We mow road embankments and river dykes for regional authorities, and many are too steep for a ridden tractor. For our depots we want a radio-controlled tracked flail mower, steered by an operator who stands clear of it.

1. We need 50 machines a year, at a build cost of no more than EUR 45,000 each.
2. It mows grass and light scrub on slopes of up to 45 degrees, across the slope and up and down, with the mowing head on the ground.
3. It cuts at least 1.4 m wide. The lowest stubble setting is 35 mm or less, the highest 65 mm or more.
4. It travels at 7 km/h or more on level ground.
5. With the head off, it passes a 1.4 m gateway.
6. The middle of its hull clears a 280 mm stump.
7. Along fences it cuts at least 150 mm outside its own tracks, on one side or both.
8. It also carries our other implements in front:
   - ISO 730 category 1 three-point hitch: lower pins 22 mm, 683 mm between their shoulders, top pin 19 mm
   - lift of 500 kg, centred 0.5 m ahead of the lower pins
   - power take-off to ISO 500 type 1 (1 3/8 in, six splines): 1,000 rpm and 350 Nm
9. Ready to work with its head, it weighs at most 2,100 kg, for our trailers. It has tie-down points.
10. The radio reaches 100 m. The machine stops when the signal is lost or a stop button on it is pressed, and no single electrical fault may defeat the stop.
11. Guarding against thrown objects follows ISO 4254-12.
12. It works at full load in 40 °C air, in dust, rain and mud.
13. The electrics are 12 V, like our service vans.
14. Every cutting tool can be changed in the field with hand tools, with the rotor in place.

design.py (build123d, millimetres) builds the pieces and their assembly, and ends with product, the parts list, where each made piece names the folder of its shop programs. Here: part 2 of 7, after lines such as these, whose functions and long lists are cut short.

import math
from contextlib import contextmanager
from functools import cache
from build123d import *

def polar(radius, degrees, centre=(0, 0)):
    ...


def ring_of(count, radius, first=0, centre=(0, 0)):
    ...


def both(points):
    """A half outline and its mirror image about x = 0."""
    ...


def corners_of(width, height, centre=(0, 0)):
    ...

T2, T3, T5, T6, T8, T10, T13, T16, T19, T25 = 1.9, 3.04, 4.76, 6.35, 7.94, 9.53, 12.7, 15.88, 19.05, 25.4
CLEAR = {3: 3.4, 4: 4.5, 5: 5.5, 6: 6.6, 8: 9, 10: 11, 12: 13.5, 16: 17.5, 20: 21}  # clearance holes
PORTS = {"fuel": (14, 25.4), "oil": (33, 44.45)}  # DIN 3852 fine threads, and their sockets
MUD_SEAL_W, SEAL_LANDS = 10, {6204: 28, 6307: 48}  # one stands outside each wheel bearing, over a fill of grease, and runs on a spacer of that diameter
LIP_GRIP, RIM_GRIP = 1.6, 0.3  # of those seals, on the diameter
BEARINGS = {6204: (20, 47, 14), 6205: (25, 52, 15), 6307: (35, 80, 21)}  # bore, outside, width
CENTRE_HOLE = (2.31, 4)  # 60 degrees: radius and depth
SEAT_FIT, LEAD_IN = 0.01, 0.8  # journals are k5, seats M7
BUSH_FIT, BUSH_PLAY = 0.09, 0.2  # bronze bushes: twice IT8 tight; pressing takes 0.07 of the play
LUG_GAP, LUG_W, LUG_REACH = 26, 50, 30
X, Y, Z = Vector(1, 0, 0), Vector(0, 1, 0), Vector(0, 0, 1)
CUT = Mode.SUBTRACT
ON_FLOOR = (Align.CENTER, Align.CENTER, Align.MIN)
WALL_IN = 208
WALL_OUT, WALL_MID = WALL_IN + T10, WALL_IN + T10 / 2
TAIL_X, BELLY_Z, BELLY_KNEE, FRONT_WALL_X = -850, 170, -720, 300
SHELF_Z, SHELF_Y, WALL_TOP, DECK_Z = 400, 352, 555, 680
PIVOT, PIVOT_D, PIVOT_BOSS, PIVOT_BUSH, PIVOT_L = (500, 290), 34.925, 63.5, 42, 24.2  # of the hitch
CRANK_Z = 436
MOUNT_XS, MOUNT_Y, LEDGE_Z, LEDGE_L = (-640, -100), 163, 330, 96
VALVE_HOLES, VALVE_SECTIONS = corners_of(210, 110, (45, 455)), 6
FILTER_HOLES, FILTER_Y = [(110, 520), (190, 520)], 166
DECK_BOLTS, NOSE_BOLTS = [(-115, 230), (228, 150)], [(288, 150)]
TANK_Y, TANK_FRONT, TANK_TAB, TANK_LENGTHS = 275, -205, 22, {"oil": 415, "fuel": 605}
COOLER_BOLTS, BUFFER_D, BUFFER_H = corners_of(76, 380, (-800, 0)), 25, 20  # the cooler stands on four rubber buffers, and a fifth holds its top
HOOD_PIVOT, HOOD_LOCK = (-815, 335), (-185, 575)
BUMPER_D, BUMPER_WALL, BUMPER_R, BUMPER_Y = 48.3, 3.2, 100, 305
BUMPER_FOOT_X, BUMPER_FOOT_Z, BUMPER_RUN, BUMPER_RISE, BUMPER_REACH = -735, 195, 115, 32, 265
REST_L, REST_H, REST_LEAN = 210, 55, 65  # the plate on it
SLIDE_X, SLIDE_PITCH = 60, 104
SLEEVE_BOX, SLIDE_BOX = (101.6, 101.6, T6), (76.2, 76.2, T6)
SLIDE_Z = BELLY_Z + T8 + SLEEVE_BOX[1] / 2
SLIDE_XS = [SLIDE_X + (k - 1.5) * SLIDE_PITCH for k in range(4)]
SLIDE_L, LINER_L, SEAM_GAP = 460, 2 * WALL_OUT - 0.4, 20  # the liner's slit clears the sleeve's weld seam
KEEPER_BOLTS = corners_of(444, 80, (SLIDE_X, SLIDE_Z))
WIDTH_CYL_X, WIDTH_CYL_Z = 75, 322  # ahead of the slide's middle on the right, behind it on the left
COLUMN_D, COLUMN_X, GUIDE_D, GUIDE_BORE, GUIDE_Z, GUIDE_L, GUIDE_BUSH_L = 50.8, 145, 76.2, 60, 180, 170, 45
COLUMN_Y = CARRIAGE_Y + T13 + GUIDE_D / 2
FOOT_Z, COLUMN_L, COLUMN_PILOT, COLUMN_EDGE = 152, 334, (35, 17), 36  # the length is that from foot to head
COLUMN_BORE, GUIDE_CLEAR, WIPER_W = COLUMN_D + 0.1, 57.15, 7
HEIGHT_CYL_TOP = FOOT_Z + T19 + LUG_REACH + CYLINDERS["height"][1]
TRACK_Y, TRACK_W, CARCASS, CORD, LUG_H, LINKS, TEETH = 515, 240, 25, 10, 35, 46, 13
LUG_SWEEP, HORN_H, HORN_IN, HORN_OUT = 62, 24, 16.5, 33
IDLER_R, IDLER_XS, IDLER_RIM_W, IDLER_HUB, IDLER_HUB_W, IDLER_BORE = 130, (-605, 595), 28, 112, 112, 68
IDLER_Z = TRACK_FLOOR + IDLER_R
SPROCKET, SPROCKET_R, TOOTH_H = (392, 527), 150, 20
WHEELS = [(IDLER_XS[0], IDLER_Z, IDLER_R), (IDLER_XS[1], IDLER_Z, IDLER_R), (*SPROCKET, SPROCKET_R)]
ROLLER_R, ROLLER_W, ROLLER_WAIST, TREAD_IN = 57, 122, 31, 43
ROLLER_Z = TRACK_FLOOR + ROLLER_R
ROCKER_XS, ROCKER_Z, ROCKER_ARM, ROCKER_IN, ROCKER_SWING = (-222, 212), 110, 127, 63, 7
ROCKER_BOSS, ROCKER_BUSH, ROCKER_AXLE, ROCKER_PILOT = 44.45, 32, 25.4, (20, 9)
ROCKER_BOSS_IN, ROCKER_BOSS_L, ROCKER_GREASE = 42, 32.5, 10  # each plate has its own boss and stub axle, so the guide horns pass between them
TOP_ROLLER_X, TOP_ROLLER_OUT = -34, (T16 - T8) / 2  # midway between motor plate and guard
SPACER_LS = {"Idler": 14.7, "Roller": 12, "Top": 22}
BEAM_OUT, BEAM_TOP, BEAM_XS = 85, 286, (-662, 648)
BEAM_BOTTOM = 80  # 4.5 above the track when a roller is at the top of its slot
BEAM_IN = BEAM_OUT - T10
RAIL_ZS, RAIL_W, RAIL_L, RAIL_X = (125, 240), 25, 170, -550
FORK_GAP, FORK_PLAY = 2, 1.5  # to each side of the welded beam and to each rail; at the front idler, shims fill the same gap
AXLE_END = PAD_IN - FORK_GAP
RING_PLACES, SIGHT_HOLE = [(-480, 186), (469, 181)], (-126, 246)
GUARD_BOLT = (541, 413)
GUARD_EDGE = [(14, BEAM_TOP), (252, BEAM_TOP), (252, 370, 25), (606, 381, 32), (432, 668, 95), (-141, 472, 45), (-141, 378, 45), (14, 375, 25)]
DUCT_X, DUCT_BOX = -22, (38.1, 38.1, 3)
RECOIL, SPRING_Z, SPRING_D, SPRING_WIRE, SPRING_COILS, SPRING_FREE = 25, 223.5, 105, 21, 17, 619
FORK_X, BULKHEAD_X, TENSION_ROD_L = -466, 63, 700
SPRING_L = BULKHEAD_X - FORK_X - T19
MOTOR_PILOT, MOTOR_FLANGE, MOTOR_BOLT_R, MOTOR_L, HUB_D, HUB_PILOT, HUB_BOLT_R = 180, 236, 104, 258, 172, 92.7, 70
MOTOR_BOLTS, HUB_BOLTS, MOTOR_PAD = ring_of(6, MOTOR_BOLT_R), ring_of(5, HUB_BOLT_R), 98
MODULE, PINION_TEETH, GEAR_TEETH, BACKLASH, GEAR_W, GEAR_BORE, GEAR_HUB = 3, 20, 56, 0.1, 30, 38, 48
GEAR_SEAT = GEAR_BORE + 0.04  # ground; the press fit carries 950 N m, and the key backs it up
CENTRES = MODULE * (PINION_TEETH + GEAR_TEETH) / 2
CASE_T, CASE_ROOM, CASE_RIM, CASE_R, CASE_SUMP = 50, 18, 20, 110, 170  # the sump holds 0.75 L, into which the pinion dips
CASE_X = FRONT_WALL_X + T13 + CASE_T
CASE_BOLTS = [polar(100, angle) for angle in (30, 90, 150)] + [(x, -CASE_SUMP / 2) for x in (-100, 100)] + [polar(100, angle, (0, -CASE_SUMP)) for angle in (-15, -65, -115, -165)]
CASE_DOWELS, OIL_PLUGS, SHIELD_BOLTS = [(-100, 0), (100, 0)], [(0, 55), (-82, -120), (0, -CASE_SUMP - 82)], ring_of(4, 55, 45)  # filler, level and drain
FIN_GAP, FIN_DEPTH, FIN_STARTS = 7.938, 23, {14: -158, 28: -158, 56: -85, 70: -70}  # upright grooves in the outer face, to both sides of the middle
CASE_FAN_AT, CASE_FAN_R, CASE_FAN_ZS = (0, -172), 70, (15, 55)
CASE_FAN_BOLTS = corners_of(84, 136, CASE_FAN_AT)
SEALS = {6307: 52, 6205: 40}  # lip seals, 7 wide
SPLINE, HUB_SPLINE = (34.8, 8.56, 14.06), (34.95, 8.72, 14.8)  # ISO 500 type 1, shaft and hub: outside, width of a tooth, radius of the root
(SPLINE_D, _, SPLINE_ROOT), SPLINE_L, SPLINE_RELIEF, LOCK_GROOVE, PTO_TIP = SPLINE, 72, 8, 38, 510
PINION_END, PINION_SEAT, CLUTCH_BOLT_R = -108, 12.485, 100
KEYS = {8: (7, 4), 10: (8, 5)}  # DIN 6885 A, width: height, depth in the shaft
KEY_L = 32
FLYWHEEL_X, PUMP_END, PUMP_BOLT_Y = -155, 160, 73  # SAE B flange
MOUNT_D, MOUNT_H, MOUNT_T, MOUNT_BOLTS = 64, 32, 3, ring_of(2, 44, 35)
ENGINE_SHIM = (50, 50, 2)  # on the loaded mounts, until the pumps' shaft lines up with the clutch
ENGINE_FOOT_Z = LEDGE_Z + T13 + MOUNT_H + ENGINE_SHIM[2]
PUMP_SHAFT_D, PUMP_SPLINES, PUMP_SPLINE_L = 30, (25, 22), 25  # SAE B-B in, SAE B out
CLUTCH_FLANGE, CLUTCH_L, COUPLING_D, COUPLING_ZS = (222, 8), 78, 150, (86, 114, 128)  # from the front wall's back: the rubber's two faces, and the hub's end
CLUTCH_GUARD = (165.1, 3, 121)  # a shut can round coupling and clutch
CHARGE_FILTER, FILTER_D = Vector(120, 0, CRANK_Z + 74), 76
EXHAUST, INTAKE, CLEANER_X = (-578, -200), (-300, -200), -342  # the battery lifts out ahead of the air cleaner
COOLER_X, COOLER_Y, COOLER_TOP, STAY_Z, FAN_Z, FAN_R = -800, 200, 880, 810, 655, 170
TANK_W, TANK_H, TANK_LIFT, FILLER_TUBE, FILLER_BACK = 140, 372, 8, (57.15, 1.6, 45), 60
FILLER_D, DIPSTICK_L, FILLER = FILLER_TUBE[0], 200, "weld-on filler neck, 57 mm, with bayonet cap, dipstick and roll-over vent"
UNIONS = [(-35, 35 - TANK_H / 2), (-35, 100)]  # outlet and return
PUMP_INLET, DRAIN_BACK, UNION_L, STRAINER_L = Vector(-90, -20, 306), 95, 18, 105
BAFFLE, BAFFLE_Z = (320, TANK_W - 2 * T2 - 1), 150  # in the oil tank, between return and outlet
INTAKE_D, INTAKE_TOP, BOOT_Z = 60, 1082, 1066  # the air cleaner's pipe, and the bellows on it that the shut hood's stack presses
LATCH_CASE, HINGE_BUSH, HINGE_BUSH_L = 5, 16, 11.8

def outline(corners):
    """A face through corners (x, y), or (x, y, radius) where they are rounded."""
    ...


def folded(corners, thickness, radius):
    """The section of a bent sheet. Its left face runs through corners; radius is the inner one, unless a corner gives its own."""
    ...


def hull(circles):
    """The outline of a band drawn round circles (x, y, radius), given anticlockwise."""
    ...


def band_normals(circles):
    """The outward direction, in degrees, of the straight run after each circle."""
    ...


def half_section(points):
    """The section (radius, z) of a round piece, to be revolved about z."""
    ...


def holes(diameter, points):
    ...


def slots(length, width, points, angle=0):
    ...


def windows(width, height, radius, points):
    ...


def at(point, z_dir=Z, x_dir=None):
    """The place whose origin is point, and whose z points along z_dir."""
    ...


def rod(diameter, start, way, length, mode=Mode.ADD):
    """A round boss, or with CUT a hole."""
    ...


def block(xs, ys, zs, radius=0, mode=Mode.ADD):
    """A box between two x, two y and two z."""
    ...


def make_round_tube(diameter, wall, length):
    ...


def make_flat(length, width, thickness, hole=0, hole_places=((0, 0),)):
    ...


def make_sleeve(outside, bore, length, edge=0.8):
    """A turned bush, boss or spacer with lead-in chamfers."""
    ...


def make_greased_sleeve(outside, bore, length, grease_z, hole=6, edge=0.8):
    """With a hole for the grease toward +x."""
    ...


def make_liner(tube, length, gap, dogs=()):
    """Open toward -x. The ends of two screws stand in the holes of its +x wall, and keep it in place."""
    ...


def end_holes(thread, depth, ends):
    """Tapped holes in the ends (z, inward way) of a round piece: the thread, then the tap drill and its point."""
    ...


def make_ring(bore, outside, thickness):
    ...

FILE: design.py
def make_cooler_stay():
    """It stands on the right shelf, and holds the cooler's top by a buffer."""
    with BuildPart() as stay:
        with BuildSketch():
            add(outline([(COOLER_X - 45, SHELF_Z), (COOLER_X + 45, SHELF_Z), (COOLER_X + 18, STAY_Z + 18, 15), (COOLER_X - 18, STAY_Z + 18, 15)]))
            holes(CLEAR[8], [(COOLER_X, STAY_Z)])
        extrude(amount=T8)
    return stay.part


def make_hinge_lug():
    x, z = HOOD_PIVOT
    with BuildPart() as lug:
        with BuildSketch():
            add(outline([(x - 24, SHELF_Z - T8), (x - 24, z - 24, 23), (x + 24, z - 24, 23), (x + 24, SHELF_Z - T8)]))
            holes(HINGE_BUSH + 0.25, [HOOD_PIVOT])
        extrude(amount=T10)
    return lug.part


def make_bumper_foot():
    with BuildPart() as foot:
        with BuildSketch():
            add(outline([(WALL_OUT, BUMPER_FOOT_Z - 10), (BUMPER_Y - 25, BUMPER_FOOT_Z - 40, 30), (BUMPER_Y + 40, BUMPER_FOOT_Z - 40, 35), (BUMPER_Y + 40, SHELF_Z - T8), (WALL_OUT, SHELF_Z - T8)]))
            holes(8, [(BUMPER_Y, BUMPER_FOOT_Z)])  # vents the tube
        extrude(amount=T10)
    return foot.part


def make_pivot_boss():
    return make_sleeve(PIVOT_BOSS, PIVOT_BUSH, PIVOT_L)


def make_engine_ledge():
    return make_flat(LEDGE_L, 2 * (WALL_IN - MOUNT_Y), T13, 8, MOUNT_BOLTS)


def make_rear_cleat():
    return make_flat(50, 50, T10, 8)


def make_front_cleat():
    apart = NOSE_BOLTS[0][0] - DECK_BOLTS[1][0]
    return make_flat(apart + 48, 44, T10, 8, [(-apart / 2, 0), (apart / 2, 0)])


def make_hood_rest():
    return make_flat(REST_L, REST_H, T6, 11, [(-70, 5), (70, 5)])


def make_column_guide(stock=0):
    """Each seat takes a bush and a wiper. stock: left in the seats, which are bored parallel to their neighbours after welding."""
    seat, deep = GUIDE_BORE / 2 - stock, GUIDE_BUSH_L + WIPER_W
    lower = [(GUIDE_CLEAR / 2, deep), (seat, deep), (seat, LEAD_IN + stock), (GUIDE_BORE / 2 + LEAD_IN, 0), (GUIDE_D / 2 - LEAD_IN, 0), (GUIDE_D / 2, LEAD_IN)]
    with BuildPart() as guide:
        revolve(half_section(lower + [(r, GUIDE_L - z) for r, z in lower[::-1]]), Axis.Z)
        rod(6, (0, 0, GUIDE_L / 2), X, GUIDE_D, CUT)
    return guide.part


def make_guide_bush():
    return make_sleeve(GUIDE_BORE + BUSH_FIT, COLUMN_D + BUSH_PLAY, GUIDE_BUSH_L)


def bumper_path():
    """The corners of the hoop's centre line, from the middle of its two feet."""
    x, z = polar(BUMPER_REACH, 180 - BUMPER_RISE, (-BUMPER_RUN, 0))
    leg = [(0, 0), (-BUMPER_RUN, 0), (x, z)]
    return [(x, -BUMPER_Y, z) for x, z in leg] + [(x, BUMPER_Y, z) for x, z in leg[::-1]]


def make_bumper():
    with BuildPart() as hoop:
        with BuildLine() as path:
            FilletPolyline(*bumper_path(), radius=BUMPER_R)
        with BuildSketch(Plane((0, -BUMPER_Y, 0), z_dir=-X)):
            Circle(BUMPER_D / 2)
            Circle(BUMPER_D / 2 - BUMPER_WALL, mode=CUT)
        sweep(path=path.wire())
    return hoop.part


def make_slide_liner():
    return make_liner(SLEEVE_BOX, LINER_L, SEAM_GAP)


def make_anchor_gusset():
    """It stands on a sleeve against the wall, and takes the push of a width cylinder from its lugs."""
    high = WIDTH_CYL_Z + LUG_GAP / 2 + T10 - SLIDE_Z - SLEEVE_BOX[1] / 2
    with BuildPart() as gusset:
        extrude(outline([(0, 0), (100, 0), (100, 10, 3), (52, 20, 10), (LUG_REACH, high, 3), (0, high)]), T10)
    return gusset.part


def make_liner_keeper():
    with BuildPart() as keeper:
        with BuildSketch():
            add(outline([(*p, 10) for p in corners_of(474, 122, (SLIDE_X, SLIDE_Z))]))
            windows(SLIDE_BOX[0] + 4, SLIDE_BOX[1] + 4, 12, [(x, SLIDE_Z) for x in SLIDE_XS])
            holes(CLEAR[8], KEEPER_BOLTS)
        extrude(amount=T5)
    return keeper.part


def make_carriage_plate():
    with BuildPart() as plate:
        with BuildSketch():
            add(outline(both([(198, GUIDE_Z, 8), (198, GUIDE_Z + GUIDE_L + 5, 15), (45, HEIGHT_CYL_TOP + 26, 15)])))
            windows(44, LUG_GAP, 1, [(WIDTH_CYL_X, WIDTH_CYL_Z)])
        extrude(amount=T13)
    return plate.part


def make_column():
    """Cut from hard-chromed bar. It stands on z = 0, and its pilot is tapped in the soft core."""
    r, pilot, low, top = COLUMN_D / 2, COLUMN_PILOT[0] / 2 - 0.03, -COLUMN_PILOT[1], COLUMN_L + T19
    with BuildPart() as column:
        revolve(half_section([(0, low), (pilot - 1.5, low), (pilot, low + 1.5), (pilot, 0), (r - 1, 0), (r, 3), (r, top - 1), (r - 1, top), (0, top)]), Axis.Z)
        end_holes(16, 34, [(low, 1)])
    return column.part


def make_shaft_washer():
    return make_ring(CLEAR[16], 50, T6)


# ---------------------------------------------------------------- track unit


@cache
def track_runs():
    """The cord line as (length, point, outward angle, radius) for each arc and straight, from the start of the sprocket's wrap on."""
    circles = [(x, z, r + CORD) for x, z, r in WHEELS]
    normals, runs = band_normals(circles), []
    for k, (x, z, r) in enumerate(circles):
        following = circles[(k + 1) % 3]
        runs.append((math.radians((normals[k] - normals[k - 1]) % 360) * r, (x, z), normals[k - 1], r))
        runs.append((math.dist(polar(r, normals[k], (x, z)), polar(following[2], normals[k], following[:2])), polar(r, normals[k], (x, z)), normals[k], 0))
    return runs[4:] + runs[:4]


def on_track(distance):
    """The place on the cord line: x points outward, y along the track."""
    runs = track_runs()
    distance = (distance + runs[0][0] / 2) % sum(run[0] for run in runs)
    for length, point, angle, radius in runs:
        if distance <= length:
            break
        distance -= length
    if radius:
        angle += math.degrees(distance / radius)
        return Location((*polar(radius, angle, point), 0), (0, 0, angle))
    return Location((*polar(distance, angle + 90, point), 0), (0, 0, angle))


def make_track():
    """Drawn in side view: chevron lugs outside, guide horns inside, and a hole for a sprocket tooth in each pitch."""
    pitch, skin = sum(run[0] for run in track_runs()) / LINKS, CARCASS - CORD
    lug = outline([(skin - 8, -19), (skin + LUG_H, -9), (skin + LUG_H, 9), (skin - 8, 19)])
    horn = outline([(2 - CORD, -17), (2 - CORD, 17), (-CORD - HORN_H, 7), (-CORD - HORN_H, -7)])
    lugs_and_horns, pockets = [], []
    for k in range(LINKS):
        for side, stagger in ((1, 0.5), (-1, 0)):
            tip = (k + stagger) * pitch
            ends = [Pos(0, 0, side * HORN_IN) * on_track(tip), Pos(0, 0, side * (TRACK_W / 2 - 0.5)) * on_track(tip + LUG_SWEEP)]
            lugs_and_horns.append(Solid.make_loft([end * lug.outer_wire() for end in ends], ruled=True))
            lugs_and_horns.append(Solid.extrude(Pos(0, 0, side * HORN_IN) * on_track((k + 0.5) * pitch) * horn, Z * side * (HORN_OUT - HORN_IN)))
        pockets.append(on_track(k * pitch) * Solid.make_box(CARCASS + 10, 44, 28, Plane((-CORD - 5, -22, -14))))
    with BuildPart() as track:
        with BuildSketch():
            add(hull([(x, z, r + CARCASS) for x, z, r in WHEELS]))
            add(hull(WHEELS), mode=CUT)
        extrude(amount=TRACK_W / 2, both=True)
        add(pockets, mode=CUT)
        add(lugs_and_horns)
    return track.part


def make_sprocket():
    with BuildPart() as sprocket:
        with BuildSketch():
            Circle(SPROCKET_R - 0.2)
            with PolarLocations(SPROCKET_R, TEETH):
                add(outline([(-5, -18), (TOOTH_H, -8, 5), (TOOTH_H, 8, 5), (-5, 18)]))
            holes(HUB_PILOT + 0.3, [(0, 0)])
            holes(CLEAR[16], HUB_BOLTS)
        extrude(amount=T19)
    return sprocket.part


def make_motor_case():
    """Along z, with the track's middle at z = 0; its flange seats on the back of the motor plate."""
    seat, r = -BEAM_OUT, MOTOR_PILOT / 2
    with BuildPart() as case:
        revolve(half_section([(30.1, -32), (66, -32), (r, seat + T16 + 4), (r, seat), (MOTOR_FLANGE / 2, seat), (MOTOR_FLANGE / 2, seat - 18), (90, seat - 18), (90, -212),
                              (75, -216), (75, 4 - MOTOR_L), (71, -MOTOR_L), (0, -MOTOR_L), (0, -150.2), (30.1, -150.2)]), Axis.Z)
        for y, x in MOTOR_BOLTS:
            rod(CLEAR[12], (x, y, seat), -Z, 18, CUT)
        block((-MOTOR_PAD, -60), (-36, 36), (-252, -138), 4)  # the ports
    return case.part


def make_motor_shaft():
    face = -T19 / 2
    with BuildPart() as shaft:
        revolve(half_section([(0, -150), (30, -150), (30, -31.8), (60, -31.8), (60, -30), (HUB_D / 2, -30), (HUB_D / 2, face), (HUB_PILOT / 2, face), (HUB_PILOT / 2, face + 11), (HUB_PILOT / 2 - 1, face + 12), (0, face + 12)]), Axis.Z)
        for x, y in HUB_BOLTS:
            rod(16, (x, y, face), -Z, 21, CUT)
    return shaft.part


def wheel_bore(number, half, clear):
    """The inner part of a wheel's section, from z = half down: two seats for seal and bearing, with lead-ins, and a clear bore between."""
    seat, width = (BEARINGS[number][1] - SEAT_FIT) / 2, MUD_SEAL_W + BEARINGS[number][2]
    upper = [(seat + LEAD_IN, half), (seat, half - LEAD_IN), (seat, half - width), (clear / 2, half - width)]
    return upper + [(r, -z) for r, z in upper[::-1]]


def idler_flank():
    """As cast, with 3 degrees of draft, from the rim to the hub's face."""
    return [(IDLER_R - 24, IDLER_RIM_W / 2), (IDLER_R - 30, 9, 4), (IDLER_HUB / 2 + 2.5, 9, 8), (IDLER_HUB / 2, IDLER_HUB_W / 2)]


def make_idler():
    upper = [(IDLER_R, IDLER_RIM_W / 2 - 2), (IDLER_R - 2, IDLER_RIM_W / 2), *idler_flank()]
    with BuildPart() as idler:
        revolve(half_section([(c[0], -c[1], *c[2:]) for c in upper[::-1]] + upper + wheel_bore(6307, IDLER_HUB_W / 2, IDLER_BORE)), Axis.Z)
    return idler.part


def make_track_roller():
    """Two treads that straddle the guide horns below and the recoil spring above."""
    half, gap = ROLLER_W / 2, TREAD_IN
    upper = [(ROLLER_WAIST, gap), (ROLLER_R, gap), (ROLLER_R, half - 2), (ROLLER_R - 2, half)]
    with BuildPart() as roller:
        revolve(half_section([(r, -z) for r, z in upper[::-1]] + upper + wheel_bore(6204, half, 40)), Axis.Z)
    return roller.part


def make_axle(number, middle, wheel_w, ends, thread):
    """A fixed axle from z = ends[0] to ends[1], with a shoulder behind each bearing."""
    r, shoulder = (BEARINGS[number][0] + SEAT_FIT) / 2, wheel_w / 2 - MUD_SEAL_W - BEARINGS[number][2]
    low, high = ends
    with BuildPart() as axle:
        revolve(half_section([(0, low), (r - 0.8, low), (r, low + 0.8), (r, -shoulder), (middle / 2, -shoulder), (middle / 2, shoulder), (r, shoulder), (r, high - 0.8), (r - 0.8, high), (0, high)]), Axis.Z)
        end_holes(thread, 2 * thread + 2, [(low, 1), (high, -1)])
    return axle.part


def make_idler_axle():
    return make_axle(6307, 44.45, IDLER_HUB_W, (-AXLE_END, AXLE_END), 16)


def make_roller_axle():
    return make_axle(6204, 25.4, ROLLER_W, (-ROCKER_IN, ROCKER_IN), 12)


def make_top_axle():
    return make_axle(6204, 25.4, ROLLER_W, (T16 - BEAM_OUT - TOP_ROLLER_OUT, BEAM_OUT - T8 - TOP_ROLLER_OUT), 12)


def make_wheel_spacer(wheel):
    """It keeps a bearing on its shoulder, and the mud seal runs on it."""
    number = 6307 if wheel == "Idler" else 6204
    return make_sleeve(SEAL_LANDS[number], BEARINGS[number][0] + 0.1, SPACER_LS[wheel], 0.5)


def make_tapped_bar(diameter, length, thread):
    with BuildPart() as bar:
        Cylinder(diameter / 2, length, align=ON_FLOOR)
        chamfer(bar.edges().filter_by(GeomType.CIRCLE), 0.8)
        end_holes(thread, 2 * thread + 2, [(0, 1), (length, -1)])
    return bar.part


def make_rocker_axle():
    """A stub. Its shoulder, z = 0, is drawn against the inside of the beam, and its pilot stands in the beam's hole."""
    r, pilot, top, low = ROCKER_AXLE / 2, ROCKER_PILOT[0] / 2 - 0.1, ROCKER_PILOT[1], ROCKER_BOSS_IN - BEAM_IN
    with BuildPart() as stub:
        revolve(half_section([(0, low), (r - 0.8, low), (r, low + 0.8), (r, 0), (pilot, 0), (pilot, top - 0.8), (pilot - 0.8, top), (0, top)]), Axis.Z)
        end_holes(12, 26, [(top, -1)])
    return stub.part


def make_guard_spacer():
    return make_tapped_bar(ROCKER_AXLE, 2 * BEAM_OUT - T16 - T8, 12)


def make_rocker_plate():
    with BuildPart() as plate:
        with BuildSketch():
            add(hull([(-ROCKER_ARM, ROLLER_Z - ROCKER_Z, 24), (0, 0, 35), (ROCKER_ARM, ROLLER_Z - ROCKER_Z, 24), (0, 12, 32)]))
            holes(ROCKER_BOSS + 0.3, [(0, 0)])
            holes(CLEAR[12], [(x, ROLLER_Z - ROCKER_Z) for x in (-ROCKER_ARM, ROCKER_ARM)])
        extrude(amount=T10)
    return plate.part


def make_rocker_boss():
    return make_greased_sleeve(ROCKER_BOSS, ROCKER_BUSH, ROCKER_BOSS_L, ROCKER_GREASE)


def make_rocker_bush():
    return make_greased_sleeve(ROCKER_BUSH + BUSH_FIT, ROCKER_AXLE + BUSH_PLAY, ROCKER_BOSS_L, ROCKER_GREASE, 4, 0.5)


def make_beam_side():
    (rear, front), top = BEAM_XS, BEAM_TOP - T8
    rise = ROCKER_ARM * math.sin(math.radians(ROCKER_SWING))
    with BuildPart() as plate:
        with BuildSketch():
            add(outline([(rear, BEAM_BOTTOM, 95), (front, BEAM_BOTTOM, 95), (front, top, 50), (rear, top, 50)]))
            slots(RECOIL + 40, 28, [(IDLER_XS[0] + RECOIL / 2 - 7.9, IDLER_Z)])  # the idler's screws stop at its front end
            holes(26, [(IDLER_XS[1], IDLER_Z)])
            slots(100, 12, [(RAIL_X + 8, z) for z in RAIL_ZS])  # plug welds
            slots(66, 12, [(IDLER_XS[1] - 45, z) for z in RAIL_ZS])
            slots(2 * rise + 19, 30, [(x + arm, ROLLER_Z) for x in ROCKER_XS for arm in (-ROCKER_ARM, ROCKER_ARM)], 90)  # the roller screws stop in these
            slots(78, 30, [(x, 178) for x in ROCKER_XS])
            holes(ROCKER_PILOT[0], [(x, ROCKER_Z) for x in ROCKER_XS])
            holes(36, [SIGHT_HOLE])
        extrude(amount=T10)
    return plate.part


def make_beam_top():
    rear, front = BEAM_XS[0] + 52, BEAM_XS[1] - 52
    slot_ends = IDLER_XS[0] + 110 + RECOIL, IDLER_XS[1] - 110
    half = [(rear, 20), (slot_ends[0], 20, 8), (slot_ends[0], -20, 8), (rear, -20), (rear, -BEAM_OUT), (front, -BEAM_OUT), (front, -20), (slot_ends[1], -20, 8)]
    with BuildPart() as plate:
        with BuildSketch():
            add(outline(half + [(slot_ends[1], 20, 8), (front, 20), (front, BEAM_OUT), (rear, BEAM_OUT)]))
            windows(50, 130, 10, [(BULKHEAD_X + T19 + 27, 0)])  # for the spanner on the tensioner's nuts
        extrude(amount=T8)
    return plate.part


def make_fork_rail():
    return make_flat(RAIL_L, RAIL_W, T13)


def make_idler_pad():
    x = IDLER_XS[1]
    with BuildPart() as pad:
        with BuildSketch():
            add(outline([(x - 95, RAIL_ZS[0] - 15, 8), (x + 28, RAIL_ZS[0] - 15, 45), (x + 28, RAIL_ZS[1] + 15, 25), (x - 95, RAIL_ZS[1] + 15, 8)]))
            holes(CLEAR[16], [(x, IDLER_Z)])
        extrude(amount=T13)
    return pad.part


def make_fork_arm():
    low, high, tail = RAIL_ZS[0] + RAIL_W / 2 + FORK_PLAY, RAIL_ZS[1] - RAIL_W / 2 - FORK_PLAY, IDLER_XS[0] - 35
    with BuildPart() as arm:
        with BuildSketch():
            add(outline([(tail, low, 15), (FORK_X + T19 + 8, low, 3), (FORK_X + T19 + 8, high, 3), (tail, high, 15)]))
            holes(CLEAR[16], [(IDLER_XS[0], IDLER_Z)])
        extrude(amount=T13)
    return arm.part


def make_fork_bridge():
    with BuildPart() as bridge:
        with BuildSketch():
            add(outline(both([(AXLE_END, 145), (AXLE_END, 222), (42, SPRING_Z + SPRING_D / 2, 8)])))
            holes(20, [(0, SPRING_Z)])
        extrude(amount=T19)
    return bridge.part


def make_spring_bulkhead():
    """Its lower corners are cut away for the treads of the roller that rises under it."""
    with BuildPart() as plate:
        with BuildSketch():
            add(outline(both([(TREAD_IN - 3, SPRING_Z - SPRING_D / 2, 8), (TREAD_IN - 3, 195, 2), (BEAM_IN, 195), (BEAM_IN, BEAM_TOP - T8)])))
            holes(CLEAR[20], [(0, SPRING_Z)])
        extrude(amount=T19)
    return plate.part


def make_recoil_spring():
    return make_round_tube(SPRING_D, SPRING_WIRE, SPRING_L)


def make_threaded_rod():
    with BuildPart() as bar:
        rod(20, (0, 0, 0), -Z, TENSION_ROD_L)
    return bar.part


def top_roller():
    """It carries the upper run."""
    angle = band_normals(WHEELS)[2]
    x, z = polar(IDLER_R - ROLLER_R, angle, WHEELS[0][:2])
    return TOP_ROLLER_X, z - (TOP_ROLLER_X - x) / math.tan(math.radians(angle))


def make_motor_plate():
    with BuildPart() as plate:
        with BuildSketch():
            add(hull([(*top_roller(), 44), (20, BEAM_TOP, 50), (430, BEAM_TOP, 40), (*GUARD_BOLT, 30), (*SPROCKET, 128)]))
            with Locations((SPROCKET[0], BEAM_TOP)):
                Rectangle(1200, 200, align=(Align.CENTER, Align.MAX), mode=CUT)
            windows(DUCT_BOX[0] + 22, 2 * DUCT_BOX[1] + 8, 3, [(DUCT_X - 9, BEAM_TOP)])
            holes(MOTOR_PILOT + 0.3, [SPROCKET])
            holes(12, [(SPROCKET[0] + x, SPROCKET[1] + z) for x, z in MOTOR_BOLTS])
            holes(CLEAR[12], [top_roller(), GUARD_BOLT])
        extrude(amount=T16)
    return plate.part


def make_sprocket_guard():
    with BuildPart() as guard:
        with BuildSketch():
            add(outline(GUARD_EDGE))
            with Locations(top_roller()):
                Circle(44)
            holes(CLEAR[12], [top_roller(), GUARD_BOLT])
        extrude(amount=T8)
    return guard.part


def make_column_foot(stock=0):
    """x from the slide's middle, y from the machine's. stock: left in the holes, which are bored in line with the head's after welding."""
    inner, outer = COLUMN_Y - COLUMN_EDGE, TRACK_Y - BEAM_OUT
    with BuildPart() as plate:
        with BuildSketch():
            add(outline(both([(COLUMN_X + 38, inner, 30), (COLUMN_X + 38, outer)])))
            holes(COLUMN_PILOT[0] - 2 * stock, [(-COLUMN_X, COLUMN_Y), (COLUMN_X, COLUMN_Y)])
        extrude(amount=T19)
    return plate.part


def make_column_head(stock=0):
    """The columns are let down through it, and it holds them only sideways."""
    inner, outer, span = COLUMN_Y - COLUMN_EDGE, TRACK_Y - BEAM_OUT, COLUMN_X + 38
    with BuildPart() as plate:
        with BuildSketch():
            add(outline([(-span, inner, 30), (-70, inner, 10), (-70, 345, 25), (70, 345, 25), (70, inner, 10), (span, inner, 30), (span, outer), (-60, outer), (-60, 388, 10), (-span, 388, 40)]))
            holes(COLUMN_BORE - 2 * stock, [(-COLUMN_X, COLUMN_Y), (COLUMN_X, COLUMN_Y)])
        extrude(amount=T19)
    return plate.part


def make_lashing_ring():
    """Weld-on lashing ring, 3 t, hanging flat from its strap."""
    with BuildPart() as lashing:
        with BuildLine(Plane.XY.offset(7)) as path:
            FilletPolyline((-29, 0), (29, 0), (29, -84), (-29, -84), radius=(16, 16, 28, 28), close=True)
        with BuildSketch(Plane((0, 0, 7), z_dir=X)):
            Circle(6.5)
        sweep(path=path.wire())
        extrude(Plane.YZ * outline([(-22, 0), (22, 0), (10, 20, 10), (-10, 20, 10)]), 19, both=True)
    return lashing.part


# ---------------------------------------------------------------- engine, hydraulics and PTO


def keyway(radius, start, width=10):
    with BuildSketch(Plane(key_place(radius, start, width))) as seat:
        SlotOverall(KEY_L, width + 0.02)
    extrude(seat.sketch, radius, mode=CUT)


def key_place(radius, start, width=10):
    return at((radius - KEYS[width][1], 0, start + KEY_L / 2), X, Z)


def make_key(width):
    with BuildPart() as key:
        with BuildSketch():
            SlotOverall(KEY_L, width)
        extrude(amount=KEYS[width][0])
    return key.part


def gear_section(teeth):
    """Involute teeth of 20 degrees, with one on +x. They run on past the blank's rim."""
    pitch, pressure = MODULE * teeth / 2, math.radians(20)
    base, tip, root = pitch * math.cos(pressure), pitch + 1.1 * MODULE, pitch - 1.25 * MODULE
    involute = lambda r: math.sqrt(r * r - base * base) / base - math.acos(base / r)
    half = lambda r: math.degrees((math.pi * MODULE / 2 - BACKLASH) / (2 * pitch) + involute(pitch) - involute(max(r, base)))
    start = max(base, root)
    radii, edges = [start + (tip - start) * f for f in (0, 0.1, 0.25, 0.6, 1)], []
    for k in range(teeth):
        middle = 360 * k / teeth
        for way in (-1, 1):
            flank = [polar(r, middle + way * half(r)) for r in radii]
            edges += [Edge.make_three_point_arc(*flank[:3]), Edge.make_three_point_arc(*flank[2:])]
            if start > root:
                edges.append(Edge.make_line(polar(root, middle + way * half(root)), flank[0]))
        edges.append(Edge.make_three_point_arc(*(polar(tip, middle + way * half(tip)) for way in (-1, 0, 1))))
        edges.append(Edge.make_three_point_arc(*(polar(root, middle + angle) for angle in (half(root), 180 / teeth, 360 / teeth - half(root)))))
    return Face(Wire(edges))


def spline_flank(x, spline=SPLINE):
    """Half the width of a gap, so far from the axis."""
    return x * math.tan(math.radians(30)) - spline[1] / 2 / math.cos(math.radians(30))


def spline_gaps(spline=SPLINE):
    (outside, _, root), flank = spline, lambda x: spline_flank(x, spline)
    with BuildSketch() as gaps:
        with PolarLocations(0, 6):
            add(outline([(root, -flank(root)), (outside, -flank(outside)), (outside, flank(outside)), (root, flank(root))]))
    return gaps.sketch


def six_splines(spline=SPLINE):
    with BuildSketch() as section:
        Circle(spline[0] / 2)
        add(spline_gaps(spline), mode=CUT)
    return section.sketch


def case_bores():
    return {6307: (0, 0), 6205: (0, -CENTRES)}


def make_case_half():
    """The joint face is z = 0. Both halves are alike: a cap shuts the bore that no shaft leaves by."""
    with BuildPart() as half:
        extrude(hull([(0, 0, CASE_R), (0, -CASE_SUMP, CASE_R)]), CASE_T)
        extrude(hull([(0, 0, CASE_R - CASE_RIM), (0, -CASE_SUMP, CASE_R - CASE_RIM)]), CASE_ROOM, mode=CUT)
        with BuildSketch(Plane.XY.offset(CASE_T)):
            for x, start in FIN_STARTS.items():
                with Locations((-x, start - CASE_R), (x, start - CASE_R)):
                    SlotCenterToCenter(2 * CASE_R, FIN_GAP, rotation=90)
        extrude(amount=-FIN_DEPTH, mode=CUT)
        for number, (x, y) in case_bores().items():
            _, outside, width = BEARINGS[number]
            seat = (outside - SEAT_FIT) / 2
            revolve(Pos(x, y, CASE_ROOM) * half_section([(0, 0), (seat + LEAD_IN, 0), (seat, LEAD_IN), (seat, width), (0, width)]), Axis((x, y, 0), Z), mode=CUT)
            rod(SEALS[number], (x, y, 0), Z, CASE_T, CUT)
        for x, y in CASE_BOLTS:
            rod(CLEAR[8], (x, y, 0), Z, CASE_T, CUT)
        for x, y in CASE_DOWELS:
            rod(8, (x, y, 0), Z, CASE_T, CUT)
        for x, y in OIL_PLUGS:
            rod(8.5, (x, y, 0), Z, CASE_T, CUT)
            rod(10, (x, y, CASE_T), -Z, 14, CUT)
        for x, y in SHIELD_BOLTS + CASE_FAN_BOLTS:
            rod(6.8, (x, y, CASE_T), -Z, 19, CUT)
            rod(8, (x, y, CASE_T), -Z, 16, CUT)
    return half.part


def cut_teeth(teeth, half_width):
    with BuildSketch() as gaps:
        Circle(MODULE * (teeth + 4) / 2)
        add(gear_section(teeth), mode=CUT)
    extrude(gaps.sketch, half_width, both=True, mode=CUT)


def make_pinion_blank(stock=0):
    """stock: left on the journals for grinding."""
    r, end, tip, half = (BEARINGS[6205][0] + SEAT_FIT) / 2, CASE_ROOM + BEARINGS[6205][2], MODULE * (PINION_TEETH + 2) / 2, GEAR_W / 2 + 1
    with BuildPart() as blank:
        revolve(half_section([(0, PINION_END + CENTRE_HOLE[1]), (CENTRE_HOLE[0], PINION_END), (r - 1, PINION_END), (PINION_SEAT, PINION_END + 2), (PINION_SEAT, -end - 1), (r + stock, -end), (r + stock, -CASE_ROOM),
                              (16, -CASE_ROOM), (16, -half), (tip, -half), (tip, half), (16, half), (16, CASE_ROOM), (r + stock, CASE_ROOM), (r + stock, end - LEAD_IN - stock), (r - LEAD_IN, end), (0, end)]), Axis.Z)
    return blank.part


def make_pinion_shaft():
    with BuildPart() as shaft:
        add(make_pinion_blank())
        cut_teeth(PINION_TEETH, GEAR_W / 2 + 1)
        keyway(PINION_SEAT, PINION_END + 5, 8)
    return shaft.part


def make_gear_blank():
    upper = [(MODULE * (GEAR_TEETH + 2) / 2, GEAR_W / 2), (GEAR_HUB / 2, GEAR_W / 2), (GEAR_HUB / 2, CASE_ROOM), (GEAR_BORE / 2 + 0.5, CASE_ROOM), (GEAR_BORE / 2, CASE_ROOM - 0.5)]
    with BuildPart() as blank:
        revolve(half_section(upper + [(r, -z) for r, z in upper[::-1]]), Axis.Z)
    return blank.part


def make_pto_gear():
    with BuildPart() as gear:
        add(make_gear_blank())
        cut_teeth(GEAR_TEETH, GEAR_W / 2)
        block((0, GEAR_BORE / 2 + 3.3), (-5.01, 5.01), (-CASE_ROOM, CASE_ROOM), mode=CUT)
    return gear.part

def make_pto_blank(stock=0):
    """stock: left on the journals and the gear's seat for grinding."""
    r, seat, end, tip, top = (BEARINGS[6307][0] + SEAT_FIT) / 2, GEAR_SEAT / 2, CASE_ROOM + BEARINGS[6307][2], PTO_TIP - CASE_X, SPLINE_D / 2
    start, groove = tip - SPLINE_L, tip - LOCK_GROOVE
    with BuildPart() as blank:
        revolve(half_section([(0, -end), (r - LEAD_IN, -end), (r + stock, LEAD_IN + stock - end), (r + stock, -CASE_ROOM), (seat + stock, -CASE_ROOM), (seat + stock, CASE_ROOM), (r + stock, CASE_ROOM),
                              (r + stock, start - SPLINE_RELIEF - 3 - stock), (SPLINE_ROOT - 0.2, start - SPLINE_RELIEF),
                              (SPLINE_ROOT - 0.2, start), (top, start), (top, groove - 6), (14.7, groove - 3), (14.7, groove + 3), (top, groove + 6), (top, tip - 4), (top - 2.5, tip),
                              (CENTRE_HOLE[0], tip), (0, tip - CENTRE_HOLE[1])]), Axis.Z)
    return blank.part


def make_pto_shaft():
    with BuildPart() as shaft:
        add(make_pto_blank())
        extrude(Plane.XY.offset(PTO_TIP - CASE_X - SPLINE_L) * spline_gaps(), SPLINE_L, mode=CUT)
        keyway(GEAR_SEAT / 2, -KEY_L / 2)
    return shaft.part


def make_lip_seal(shaft, bore, width=7, wall=2):
    """Its lip faces -z; with no shaft it is a cap."""
    # the gearbox's seals are drawn as fitted: free, the lip is 1 smaller than the shaft and the rim 0.3 larger than the bore
    back = width - wall
    inner = [(shaft / 2 + 0.02, width), (shaft / 2 + 0.02, 1), (shaft / 2 + wall, 1), (shaft / 2 + wall, back)] if shaft else [(0, width), (0, back)]
    with BuildPart() as seal:
        revolve(half_section([(bore / 2, 0), (bore / 2, width), *inner, (bore / 2 - wall, back), (bore / 2 - wall, 0)]), Axis.Z)
    return seal.part


def make_mud_seal(number):
    """Drawn free: its lips stretch over the spacer, and its rim is pressed into the wheel."""
    return make_lip_seal(SEAL_LANDS[number] - LIP_GRIP, BEARINGS[number][1] + RIM_GRIP, MUD_SEAL_W, 3)


def make_dowel():
    with BuildPart() as dowel:
        Cylinder(4, 24, align=ON_FLOOR)
        chamfer(dowel.edges().filter_by(GeomType.CIRCLE), 0.8)
    return dowel.part


def make_oil_plug():
    with BuildPart() as plug:
        rod(10, (0, 0, 0), -Z, 10)
        with BuildSketch():
            RegularPolygon(2.5, 6, major_radius=False)
        extrude(amount=-5, mode=CUT)
    return plug.part


def make_breather():
    with BuildPart() as breather:
        revolve(half_section([(0, -10), (5, -10), (5, 7), (7, 7), (7, 14, 2), (0, 14)]), Axis.Z)
        with BuildSketch():
            RegularPolygon(7, 6, major_radius=False)
        extrude(amount=5)
    return breather.part


def hexagon(flats, start, way, length, mode=Mode.ADD):
    extrude(at(start, way) * outline(ring_of(6, flats / math.sqrt(3))), length, way, mode=mode)


def make_case_fan_frame():
    """Along z from the gearbox's face. It blows onto the grooves, and the air leaves between its feet."""
    (low, high), feet = CASE_FAN_ZS, shifted(CASE_FAN_BOLTS, [-v for v in CASE_FAN_AT])
    with BuildPart() as frame:
        with BuildSketch(Plane.XY.offset(low)):
            for foot in feet[:2]:
                add(hull([(*foot, 8), (-foot[0], -foot[1], 8)]))
        extrude(amount=3)
        for foot in feet:
            rod(16, (*foot, 0), Z, low)
            rod(CLEAR[8], (*foot, 0), Z, high, CUT)
        rod(2 * CASE_FAN_R, (0, 0, low), Z, high - low)
        rod(2 * CASE_FAN_R - 6, (0, 0, low), Z, high - low, CUT)
        with BuildSketch(Plane.XY.offset(high)):  # finger guard
            for k in range(5):
                Circle(CASE_FAN_R - 9 * k)
                Circle(CASE_FAN_R - 9 * k - 3, mode=CUT)
            for angle in (0, 90):
                Rectangle(2 * CASE_FAN_R - 2, 5, rotation=angle)
        extrude(amount=-3)
        rod(56, (0, 0, high), -Z, 18)  # motor
        rod(8.1, (0, 0, high - 18), Z, 12, CUT)
    return frame.part


def make_case_fan():
    low, high = CASE_FAN_ZS[0] + 3, CASE_FAN_ZS[1] - 18.2
    with BuildPart() as fan:
        rod(56, (0, 0, low), Z, high - low)
        rod(8, (0, 0, high), Z, 12)
        with PolarLocations(CASE_FAN_R / 2 + 9, 7):
            with Locations(Location((0, 0, (low + high) / 2), (30, 0, 0))):
                Box(CASE_FAN_R - 30, 24, 2)
    return fan.part


def make_clutch_field():
    """Along z from the front wall's back."""
    across, thick = CLUTCH_FLANGE
    with BuildPart() as field:
        revolve(half_section([(25, 0), (across / 2, 0), (across / 2, thick), (68, thick), (68, 40), (25, 40), (25, 26.1), (34.1, 26.1), (34.1, 11.9), (25, 11.9)]), Axis.Z)
        for x, y in ring_of(4, CLUTCH_BOLT_R, 45):
            rod(CLEAR[8], (x, y, 0), Z, thick, CUT)
    return field.part


def make_clutch_rotor():
    with BuildPart() as rotor:
        revolve(half_section([(0, 2), (24.95, 2), (24.95, 12), (34, 12), (34, 26), (24.95, 26), (24.95, 40.3), (68, 40.3), (68, CLUTCH_L), (0, CLUTCH_L)]), Axis.Z)
        depth = FRONT_WALL_X - CASE_X - PINION_END + 0.2
        rod(25, (0, 0, 0), Z, depth, CUT)
        block((0, 15.8), (-4.02, 4.02), (0, depth), mode=CUT)
        hexagon(PUMP_SPLINES[0], (0, 0, CLUTCH_L), Z, 20)
    return rotor.part


def make_coupling_flange():
    """Along z from the front wall's back, as are the coupling's other two parts."""
    with BuildPart() as flange:
        rod(COUPLING_D - 10, (0, 0, CLUTCH_L), Z, COUPLING_ZS[0] - CLUTCH_L)
        rod(44, (0, 0, CLUTCH_L), Z, 20)
        hexagon(PUMP_SPLINES[0] + 0.1, (0, 0, CLUTCH_L), Z, 20, CUT)
    return flange.part


def make_coupling_rubber():
    (low, high, _), r = COUPLING_ZS, COUPLING_D / 2
    with BuildPart() as ring:
        revolve(half_section([(38, low), (r, low, 5), (r, high, 5), (38, high)]), Axis.Z)
    return ring.part


def make_slip_hub():
    # its two linings, disc springs and setting nut are drawn as one with the hub and the plate that they grip
    (_, low, end), r = COUPLING_ZS, COUPLING_D / 2 - 5
    start = end - PUMP_SPLINE_L
    with BuildPart() as hub:
        revolve(half_section([(0, start), (34, start), (34, low), (r, low), (r, low + 4), (44, low + 4), (44, low + 8), (30, low + 10), (30, end), (0, end)]), Axis.Z)
        hexagon(PUMP_SPLINES[1] + 0.1, (0, 0, start), Z, PUMP_SPLINE_L, CUT)
    return hub.part


def make_clutch_guard_flange():
    """It lies under the heads of the clutch's screws."""
    with BuildPart() as flange:
        with BuildSketch():
            Circle(CLUTCH_FLANGE[0] / 2 + 1)
            holes(COUPLING_D + 8, [(0, 0)])
            holes(CLEAR[8], ring_of(4, CLUTCH_BOLT_R, 45))
        extrude(amount=T3)
    return flange.part


def make_clutch_guard_lid():
    """The pumps' shaft has room to move in it; the small holes vent and drain the can, and pass no finger."""
    with BuildPart() as lid:
        with BuildSketch():
            Circle(CLUTCH_GUARD[0] / 2 - 1)
            holes(PUMP_SHAFT_D + 12, [(0, 0)])
            holes(6, ring_of(12, COUPLING_D / 2 + 1))
        extrude(amount=T3)
    return lid.part


def make_mount_base():
    with BuildPart() as base:
        extrude(hull([(*MOUNT_BOLTS[0], 10), (0, 0, MOUNT_D / 2), (*MOUNT_BOLTS[1], 10), (0, 0, MOUNT_D / 2)]), MOUNT_T)
        for point in MOUNT_BOLTS:
            rod(CLEAR[8], (*point, 0), Z, MOUNT_T, CUT)
    return base.part


def make_mount_rubber():
    """Drawn under its load."""
    # the stop that ties core and base together inside it is not drawn
    r, top = MOUNT_D / 2, MOUNT_H - MOUNT_T
    with BuildPart() as rubber:
        revolve(half_section([(0, MOUNT_T), (r - 2, MOUNT_T), (r - 7, top), (11, top), (11, 9), (0, 9)]), Axis.Z)
    return rubber.part


def make_mount_core():
    """With the cap that keeps oil off the rubber."""
    r, under = MOUNT_D / 2, MOUNT_H - MOUNT_T
    with BuildPart() as core:
        revolve(half_section([(0, 9), (11, 9), (11, under), (r - 2, under), (r - 2, under - 8), (r, under - 8), (r, MOUNT_H, 3), (6, MOUNT_H), (6, 12), (0, 12)]), Axis.Z)
    return core.part


def make_buffer():
    """Its stud points to -z, and its top is tapped."""
    # its two steel plates are drawn as one with the rubber
    with BuildPart() as buffer:
        rod(BUFFER_D, (0, 0, 0), Z, BUFFER_H)
        rod(8, (0, 0, 0), -Z, 8)
        rod(8, (0, 0, BUFFER_H), -Z, 11, CUT)
    return buffer.part


def make_engine_shim():
    with BuildPart() as shim:
        with BuildSketch():
            RectangleRounded(*ENGINE_SHIM[:2], 3)
            slots(ENGINE_SHIM[0] + 13, 13, [(ENGINE_SHIM[0] / 2, 0)])
        extrude(amount=ENGINE_SHIM[2])
    return shim.part


def make_engine_block():
    """In the machine's sizes, as are the parts that come with it."""
    with BuildPart() as engine:
        rod(370, (FLYWHEEL_X, 0, CRANK_Z), -X, 70)
        block((-650, -275), (-108, 108), (310, 720), 12)  # crankcase
        block((-300, -220), (-107, 107), (320, 600))
        block((-590, -290), (-95, 95), (212, 330), 25)  # sump
        block((-640, -278), (-100, 100), (700, 815), 8)  # head
        block((-625, -290), (-70, 70), (790, 885), 22)  # rocker cover
        block((-672, -630), (-108, 108), (360, 640), 15)  # timing case
        block((-600, -300), (-160, -90), (735, 785), 18)  # exhaust manifold
        block((-600, -300), (90, 160), (745, 800), 18)  # inlet manifold
        block((-560, -380), (95, 185), (520, 650), 10)  # injection pump
        rod(80, (-520, 150, 790), Z, 115)  # oil filter, above the tanks
        rod(110, (-650, 0, 690), -X, 40)  # water pump
        rod(36, (-520, 10, 880), Z, 25)  # oil filler
        for k in range(4):
            rod(16, (-570 + 80 * k, 86, 810), Z, 45)  # injectors
        (rear, front), foot = MOUNT_XS, (ENGINE_FOOT_Z, ENGINE_FOOT_Z + 10)
        block((rear - 32, rear + 32), (-MOUNT_Y - 25, MOUNT_Y + 25), foot)
        for s in (-1, 1):  # the front feet reach forward from the flywheel housing, each with a rib
            block((FLYWHEEL_X - 30, front + 25), (s * (MOUNT_Y - 32), s * (MOUNT_Y + 25)), foot)
            extrude(Plane.XZ.offset(s * (27 - MOUNT_Y)) * outline([(FLYWHEEL_X, foot[1]), (front + 20, foot[1]), (FLYWHEEL_X, foot[1] + 60)]), 5, both=True)
            for x in MOUNT_XS:
                rod(CLEAR[12], (x, s * MOUNT_Y, ENGINE_FOOT_Z), Z, 10, CUT)
        rod(50.1, (FLYWHEEL_X - 20, 0, CRANK_Z), -X, 600, CUT)
        rod(310, (FLYWHEEL_X - 22, 0, CRANK_Z), -X, 40, CUT)
        rod(101.7, (FLYWHEEL_X, 0, CRANK_Z), -X, 25, CUT)
        for s in (-1, 1):
            rod(12, (FLYWHEEL_X, s * PUMP_BOLT_Y, CRANK_Z), -X, 21, CUT)
    return engine.part


def make_crankshaft():
    """With flywheel and pulley. Along z from the flywheel housing's face."""
    with BuildPart() as crank:
        revolve(half_section([(0, -22.2), (150, -22.2), (150, -61.8), (25, -61.8), (25, -520), (62, -520), (62, -542), (0, -542)]), Axis.Z)
        hexagon(PUMP_SPLINES[0] + 0.1, (0, 0, -22.2), -Z, PUMP_SPLINE_L + 1, CUT)
    return crank.part


def make_starter():
    with BuildPart() as starter:
        rod(76, (FLYWHEEL_X - 70, -148, 520), -X, 40)
        rod(76, (FLYWHEEL_X - 105, -148, 520), -X, 150)
        rod(48, (FLYWHEEL_X - 70, -135, 575), -X, 110)
    return starter.part


def make_alternator():
    with BuildPart() as alternator:
        revolve(at((-500, -154, 665), -X) * half_section([(0, 0), (44, 0, 10), (44, 120, 10), (12, 120), (12, 176), (30, 176), (30, 196), (0, 196)]), Axis((0, -154, 665), X))
        block((-600, -530), (-130, -108), (650, 680))
    return alternator.part


def make_silencer():
    with BuildPart() as silencer:
        revolve(at((-470, EXHAUST[1] + 10, 900), -X) * half_section([(0, 0), (68, 0, 15), (68, 230, 15), (0, 230)]), Axis((0, EXHAUST[1] + 10, 900), X))
        block((-545, -495), (-165, -118), (785, 880))
        rod(42, (*EXHAUST, 950), Z, 122)
        rod(38, (*EXHAUST, 980), Z, 100, CUT)
    return silencer.part


def make_air_cleaner():
    with BuildPart() as cleaner:
        revolve(at((CLEANER_X, -260, 985), Y) * half_section([(0, 0), (76, 0, 12), (76, 70), (70, 70), (70, 330, 12), (30, 330), (30, 400, 20), (0, 400)]), Axis((CLEANER_X, 0, 985), Y))
        rod(INTAKE_D, (*INTAKE, INTAKE_TOP), -Z, 92)
        rod(INTAKE_D - 6, (*INTAKE, INTAKE_TOP), -Z, 18, CUT)
        rod(50, (CLEANER_X, 128, 985), -Z, 185)
    return cleaner.part


def make_intake_boot():
    """Along z from its cuff. Free, it is 6 longer; it follows the engine on its mounts, and its face lets go of the stack when the hood opens."""
    r, cuff, top = INTAKE_D / 2, INTAKE_TOP - BOOT_Z, stack_foot("Intake").Z - BOOT_Z + 0.3
    fold = (top - cuff - 3) / 4
    inside = [(r - 0.5, 0), (r - 0.5, cuff), *((r + 8 * (k % 2), cuff + k * fold) for k in range(1, 5))]
    with BuildPart() as boot:
        revolve(half_section([*inside, (r, top), (r + 12, top), (r + 12, top - 3), *((radius + 3, z) for radius, z in inside[::-1])]), Axis.Z)
    return boot.part


def pump_ports(side):
    """The mouths of the two elbows that feed the track on that side; they point forward."""
    return [Vector(85 - 125 * (side > 0), side * 86, CRANK_Z + z) for z in (52, -52)]


def make_pump_case():
    with BuildPart() as pump:
        rod(101.6, (FLYWHEEL_X, 0, CRANK_Z), -X, 9)
        extrude(crosswise(FLYWHEEL_X, 0, CRANK_Z) * hull([(PUMP_BOLT_Y, 0, 15), (0, 0, 62), (-PUMP_BOLT_Y, 0, 15), (0, 0, 62)]), 15)
        for x in (-140, -15):
            block((x, x + 122), (-58, 58), (CRANK_Z - 70, CRANK_Z + 70), 12)
            block((x + 30, x + 90), (-40, 40), (CRANK_Z + 60, CRANK_Z + 112), 4)  # servo valve and its two coils
            rod(38, (x + 60, -88, CRANK_Z + 92), Y, 176)
        rod(100, (FLYWHEEL_X + 10, 0, CRANK_Z), X, PUMP_END - FLYWHEEL_X - 10)
        block((115, PUMP_END), (-52, 52), (CRANK_Z - 62, CRANK_Z + 52), 14)  # gear pump
        block((PUMP_INLET.X - 22, PUMP_INLET.X + 22), (PUMP_INLET.Y, 24), (PUMP_INLET.Z - 19, CRANK_Z - 60), 6)  # inlet elbow
        rod(FILTER_D - 10, CHARGE_FILTER, -Z, 30)
        rod(20, CHARGE_FILTER, Z, 14)
        for port in pump_ports(-1) + pump_ports(1):
            block((port.X - 32, port.X), (port.Y * 0.6, port.Y * 1.17), (port.Z - 15, port.Z + 15), 5)
        rod(PUMP_SHAFT_D + 0.1, (FLYWHEEL_X - 10, 0, CRANK_Z), X, 400, CUT)
        rod(50.2, (FLYWHEEL_X + 19.9, 0, CRANK_Z), X, 15.2, CUT)
        for s in (-1, 1):
            rod(CLEAR[12], (FLYWHEEL_X, s * PUMP_BOLT_Y, CRANK_Z), X, 15, CUT)
    return pump.part


def make_pump_shaft():
    start, end = -22, FRONT_WALL_X - COUPLING_ZS[2] - FLYWHEEL_X
    with BuildPart() as shaft:
        rod(PUMP_SHAFT_D, (0, 0, start), Z, end - start)
        rod(50, (0, 0, 20), Z, 15)
        for flats, z, way in zip(PUMP_SPLINES, (start, end), (-Z, Z)):
            hexagon(flats, (0, 0, z), way, PUMP_SPLINE_L)
    return shaft.part


def make_charge_filter():
    with BuildPart() as can:
        revolve(half_section([(10, 0), (FILTER_D / 2, 0), (FILTER_D / 2, 100, 10), (0, 100), (0, 16), (10, 16)]), Axis.Z)
    return can.part


def make_cooler():
    with BuildPart() as cooler:
        block((COOLER_X - 26, COOLER_X + 26), (-COOLER_Y, COOLER_Y), (SHELF_Z + 3, COOLER_TOP))
        block((COOLER_X - 49, COOLER_X + 49), (-COOLER_Y - 2, COOLER_Y + 2), (SHELF_Z, SHELF_Z + 5))
        block((COOLER_X - 30, COOLER_X + 30), (-202, 202), (COOLER_TOP - 40, COOLER_TOP + 10), 10)
        rod(46, (COOLER_X, 100, COOLER_TOP), Z, 30)
        rod(2 * FAN_R + 14, (COOLER_X, 0, FAN_Z), X, 84)
        rod(2 * FAN_R + 6, (COOLER_X + 26, 0, FAN_Z), X, 60, CUT)
        rod(90, (COOLER_X, 0, FAN_Z), X, 50)
        rod(12.1, (COOLER_X + 20, 0, FAN_Z), X, 30, CUT)
        with BuildSketch(Plane((COOLER_X + 84, 0, FAN_Z), Y, X)):  # finger guard
            for k in range(15):
                Circle(FAN_R + 7 - 12 * k)
                Circle(FAN_R + 2 - 12 * k, mode=CUT)
            for angle in (45, 135):
                Rectangle(2 * FAN_R + 8, 6, rotation=angle)
        extrude(amount=3)
        for k in range(14):  # the fins, as seen from behind
            block((COOLER_X - 26, COOLER_X - 20), (-185, 185), (430 + 29 * k, 444 + 29 * k), mode=CUT)
        for x, y in COOLER_BOLTS:
            rod(CLEAR[8], (x, y, SHELF_Z), Z, 5, CUT)
        rod(8, (COOLER_X, -COOLER_Y, STAY_Z), Y, 11, CUT)
    return cooler.part


def make_fan():
    with BuildPart() as fan:
        rod(12, (0, 0, 20.2), Z, 35)
        rod(110, (0, 0, 50.2), Z, 30)
        with PolarLocations(FAN_R / 2 + 22, 7):
            with Locations(Location((0, 0, 65), (25, 0, 0))):
                Box(FAN_R - 54, 58, 3)
    return fan.part


def valve_elbow(section, port):
    """The sections work both lift cylinders together, the right height, the two widths, the left height and the side shift. Port 1 stands further out, so that its hose passes the other."""
    return Vector(-31.5 + 30.5 * section, 78 + 15 * port - WALL_IN, 440 if port == (section in (0, 1, 4)) else 472)


def make_valve_block():
    with BuildPart() as valves:
        block((-70, 160), (-WALL_IN, 10 - WALL_IN), (388, 522))
        block((-50, 140), (-WALL_IN, 70 - WALL_IN), (416, 494))
        for section in range(VALVE_SECTIONS):
            rod(28, (valve_elbow(section, 0).X, 44 - WALL_IN, 366), Z, 178)  # the two coils
            for port in (0, 1):
                rod(16, valve_elbow(section, port) + Y * 7, -Y, 16 + 15 * port)
        for x, z in VALVE_HOLES:
            rod(CLEAR[8], (x, -WALL_IN, z), Y, 10, CUT)
    return valves.part


def make_oil_filter():
    x, z = (FILTER_HOLES[0][0] + FILTER_HOLES[1][0]) / 2, FILTER_HOLES[0][1]
    with BuildPart() as head:
        block((x - 52, x + 52), (WALL_IN - 8, WALL_IN), (z - 30, z + 14))
        block((x - 28, x + 28), (FILTER_Y - FILTER_D / 2, WALL_IN), (z - 30, z + 10), 6)
        revolve(Pos(x, FILTER_Y, z - 28) * half_section([(0, 0), (FILTER_D / 2, 0), (FILTER_D / 2, -122, 10), (0, -122)]), Axis((x, FILTER_Y, 0), Z))
        for u, w in FILTER_HOLES:
            rod(CLEAR[8], (u, WALL_IN, w), -Y, 8, CUT)
    return head.part


def make_tank_shell(tank):
    """Drawn in front view, open toward +x."""
    length, half = TANK_LENGTHS[tank] - 2 * T3, TANK_W / 2
    with BuildPart() as shell:
        extrude(folded([(half - T2, 0), (-half, 0), (-half, TANK_H), (half - T2, TANK_H)], T2, 3), length)
        for d, y, way, back in ((FILLER_D, TANK_H, -Y, FILLER_BACK), (PORTS["fuel"][1], 0, Y, DRAIN_BACK - T3)):
            rod(d + 0.3, (0, y, back if tank == "fuel" else length - back), way, T2, CUT)
    return shell.part


def make_tank_side(tank):
    return make_flat(TANK_LENGTHS[tank] - 2 * T3, TANK_H, T2, PORTS[tank][1] + 0.3, UNIONS)


def make_tank_baffle():
    return make_flat(*BAFFLE, T2)


def make_tank_end():
    """Drawn in side view, with its foot toward +x."""
    with BuildPart() as end:
        extrude(folded([(TANK_TAB + 16, 0), (-T3, 0), (-T3, TANK_LIFT + TANK_H + 2)], T3, 4), TANK_W / 2 + 1, both=True)
        for z in (-30, 30):
            rod(CLEAR[8], (TANK_TAB, 0, z), Y, T3, CUT)
    return end.part
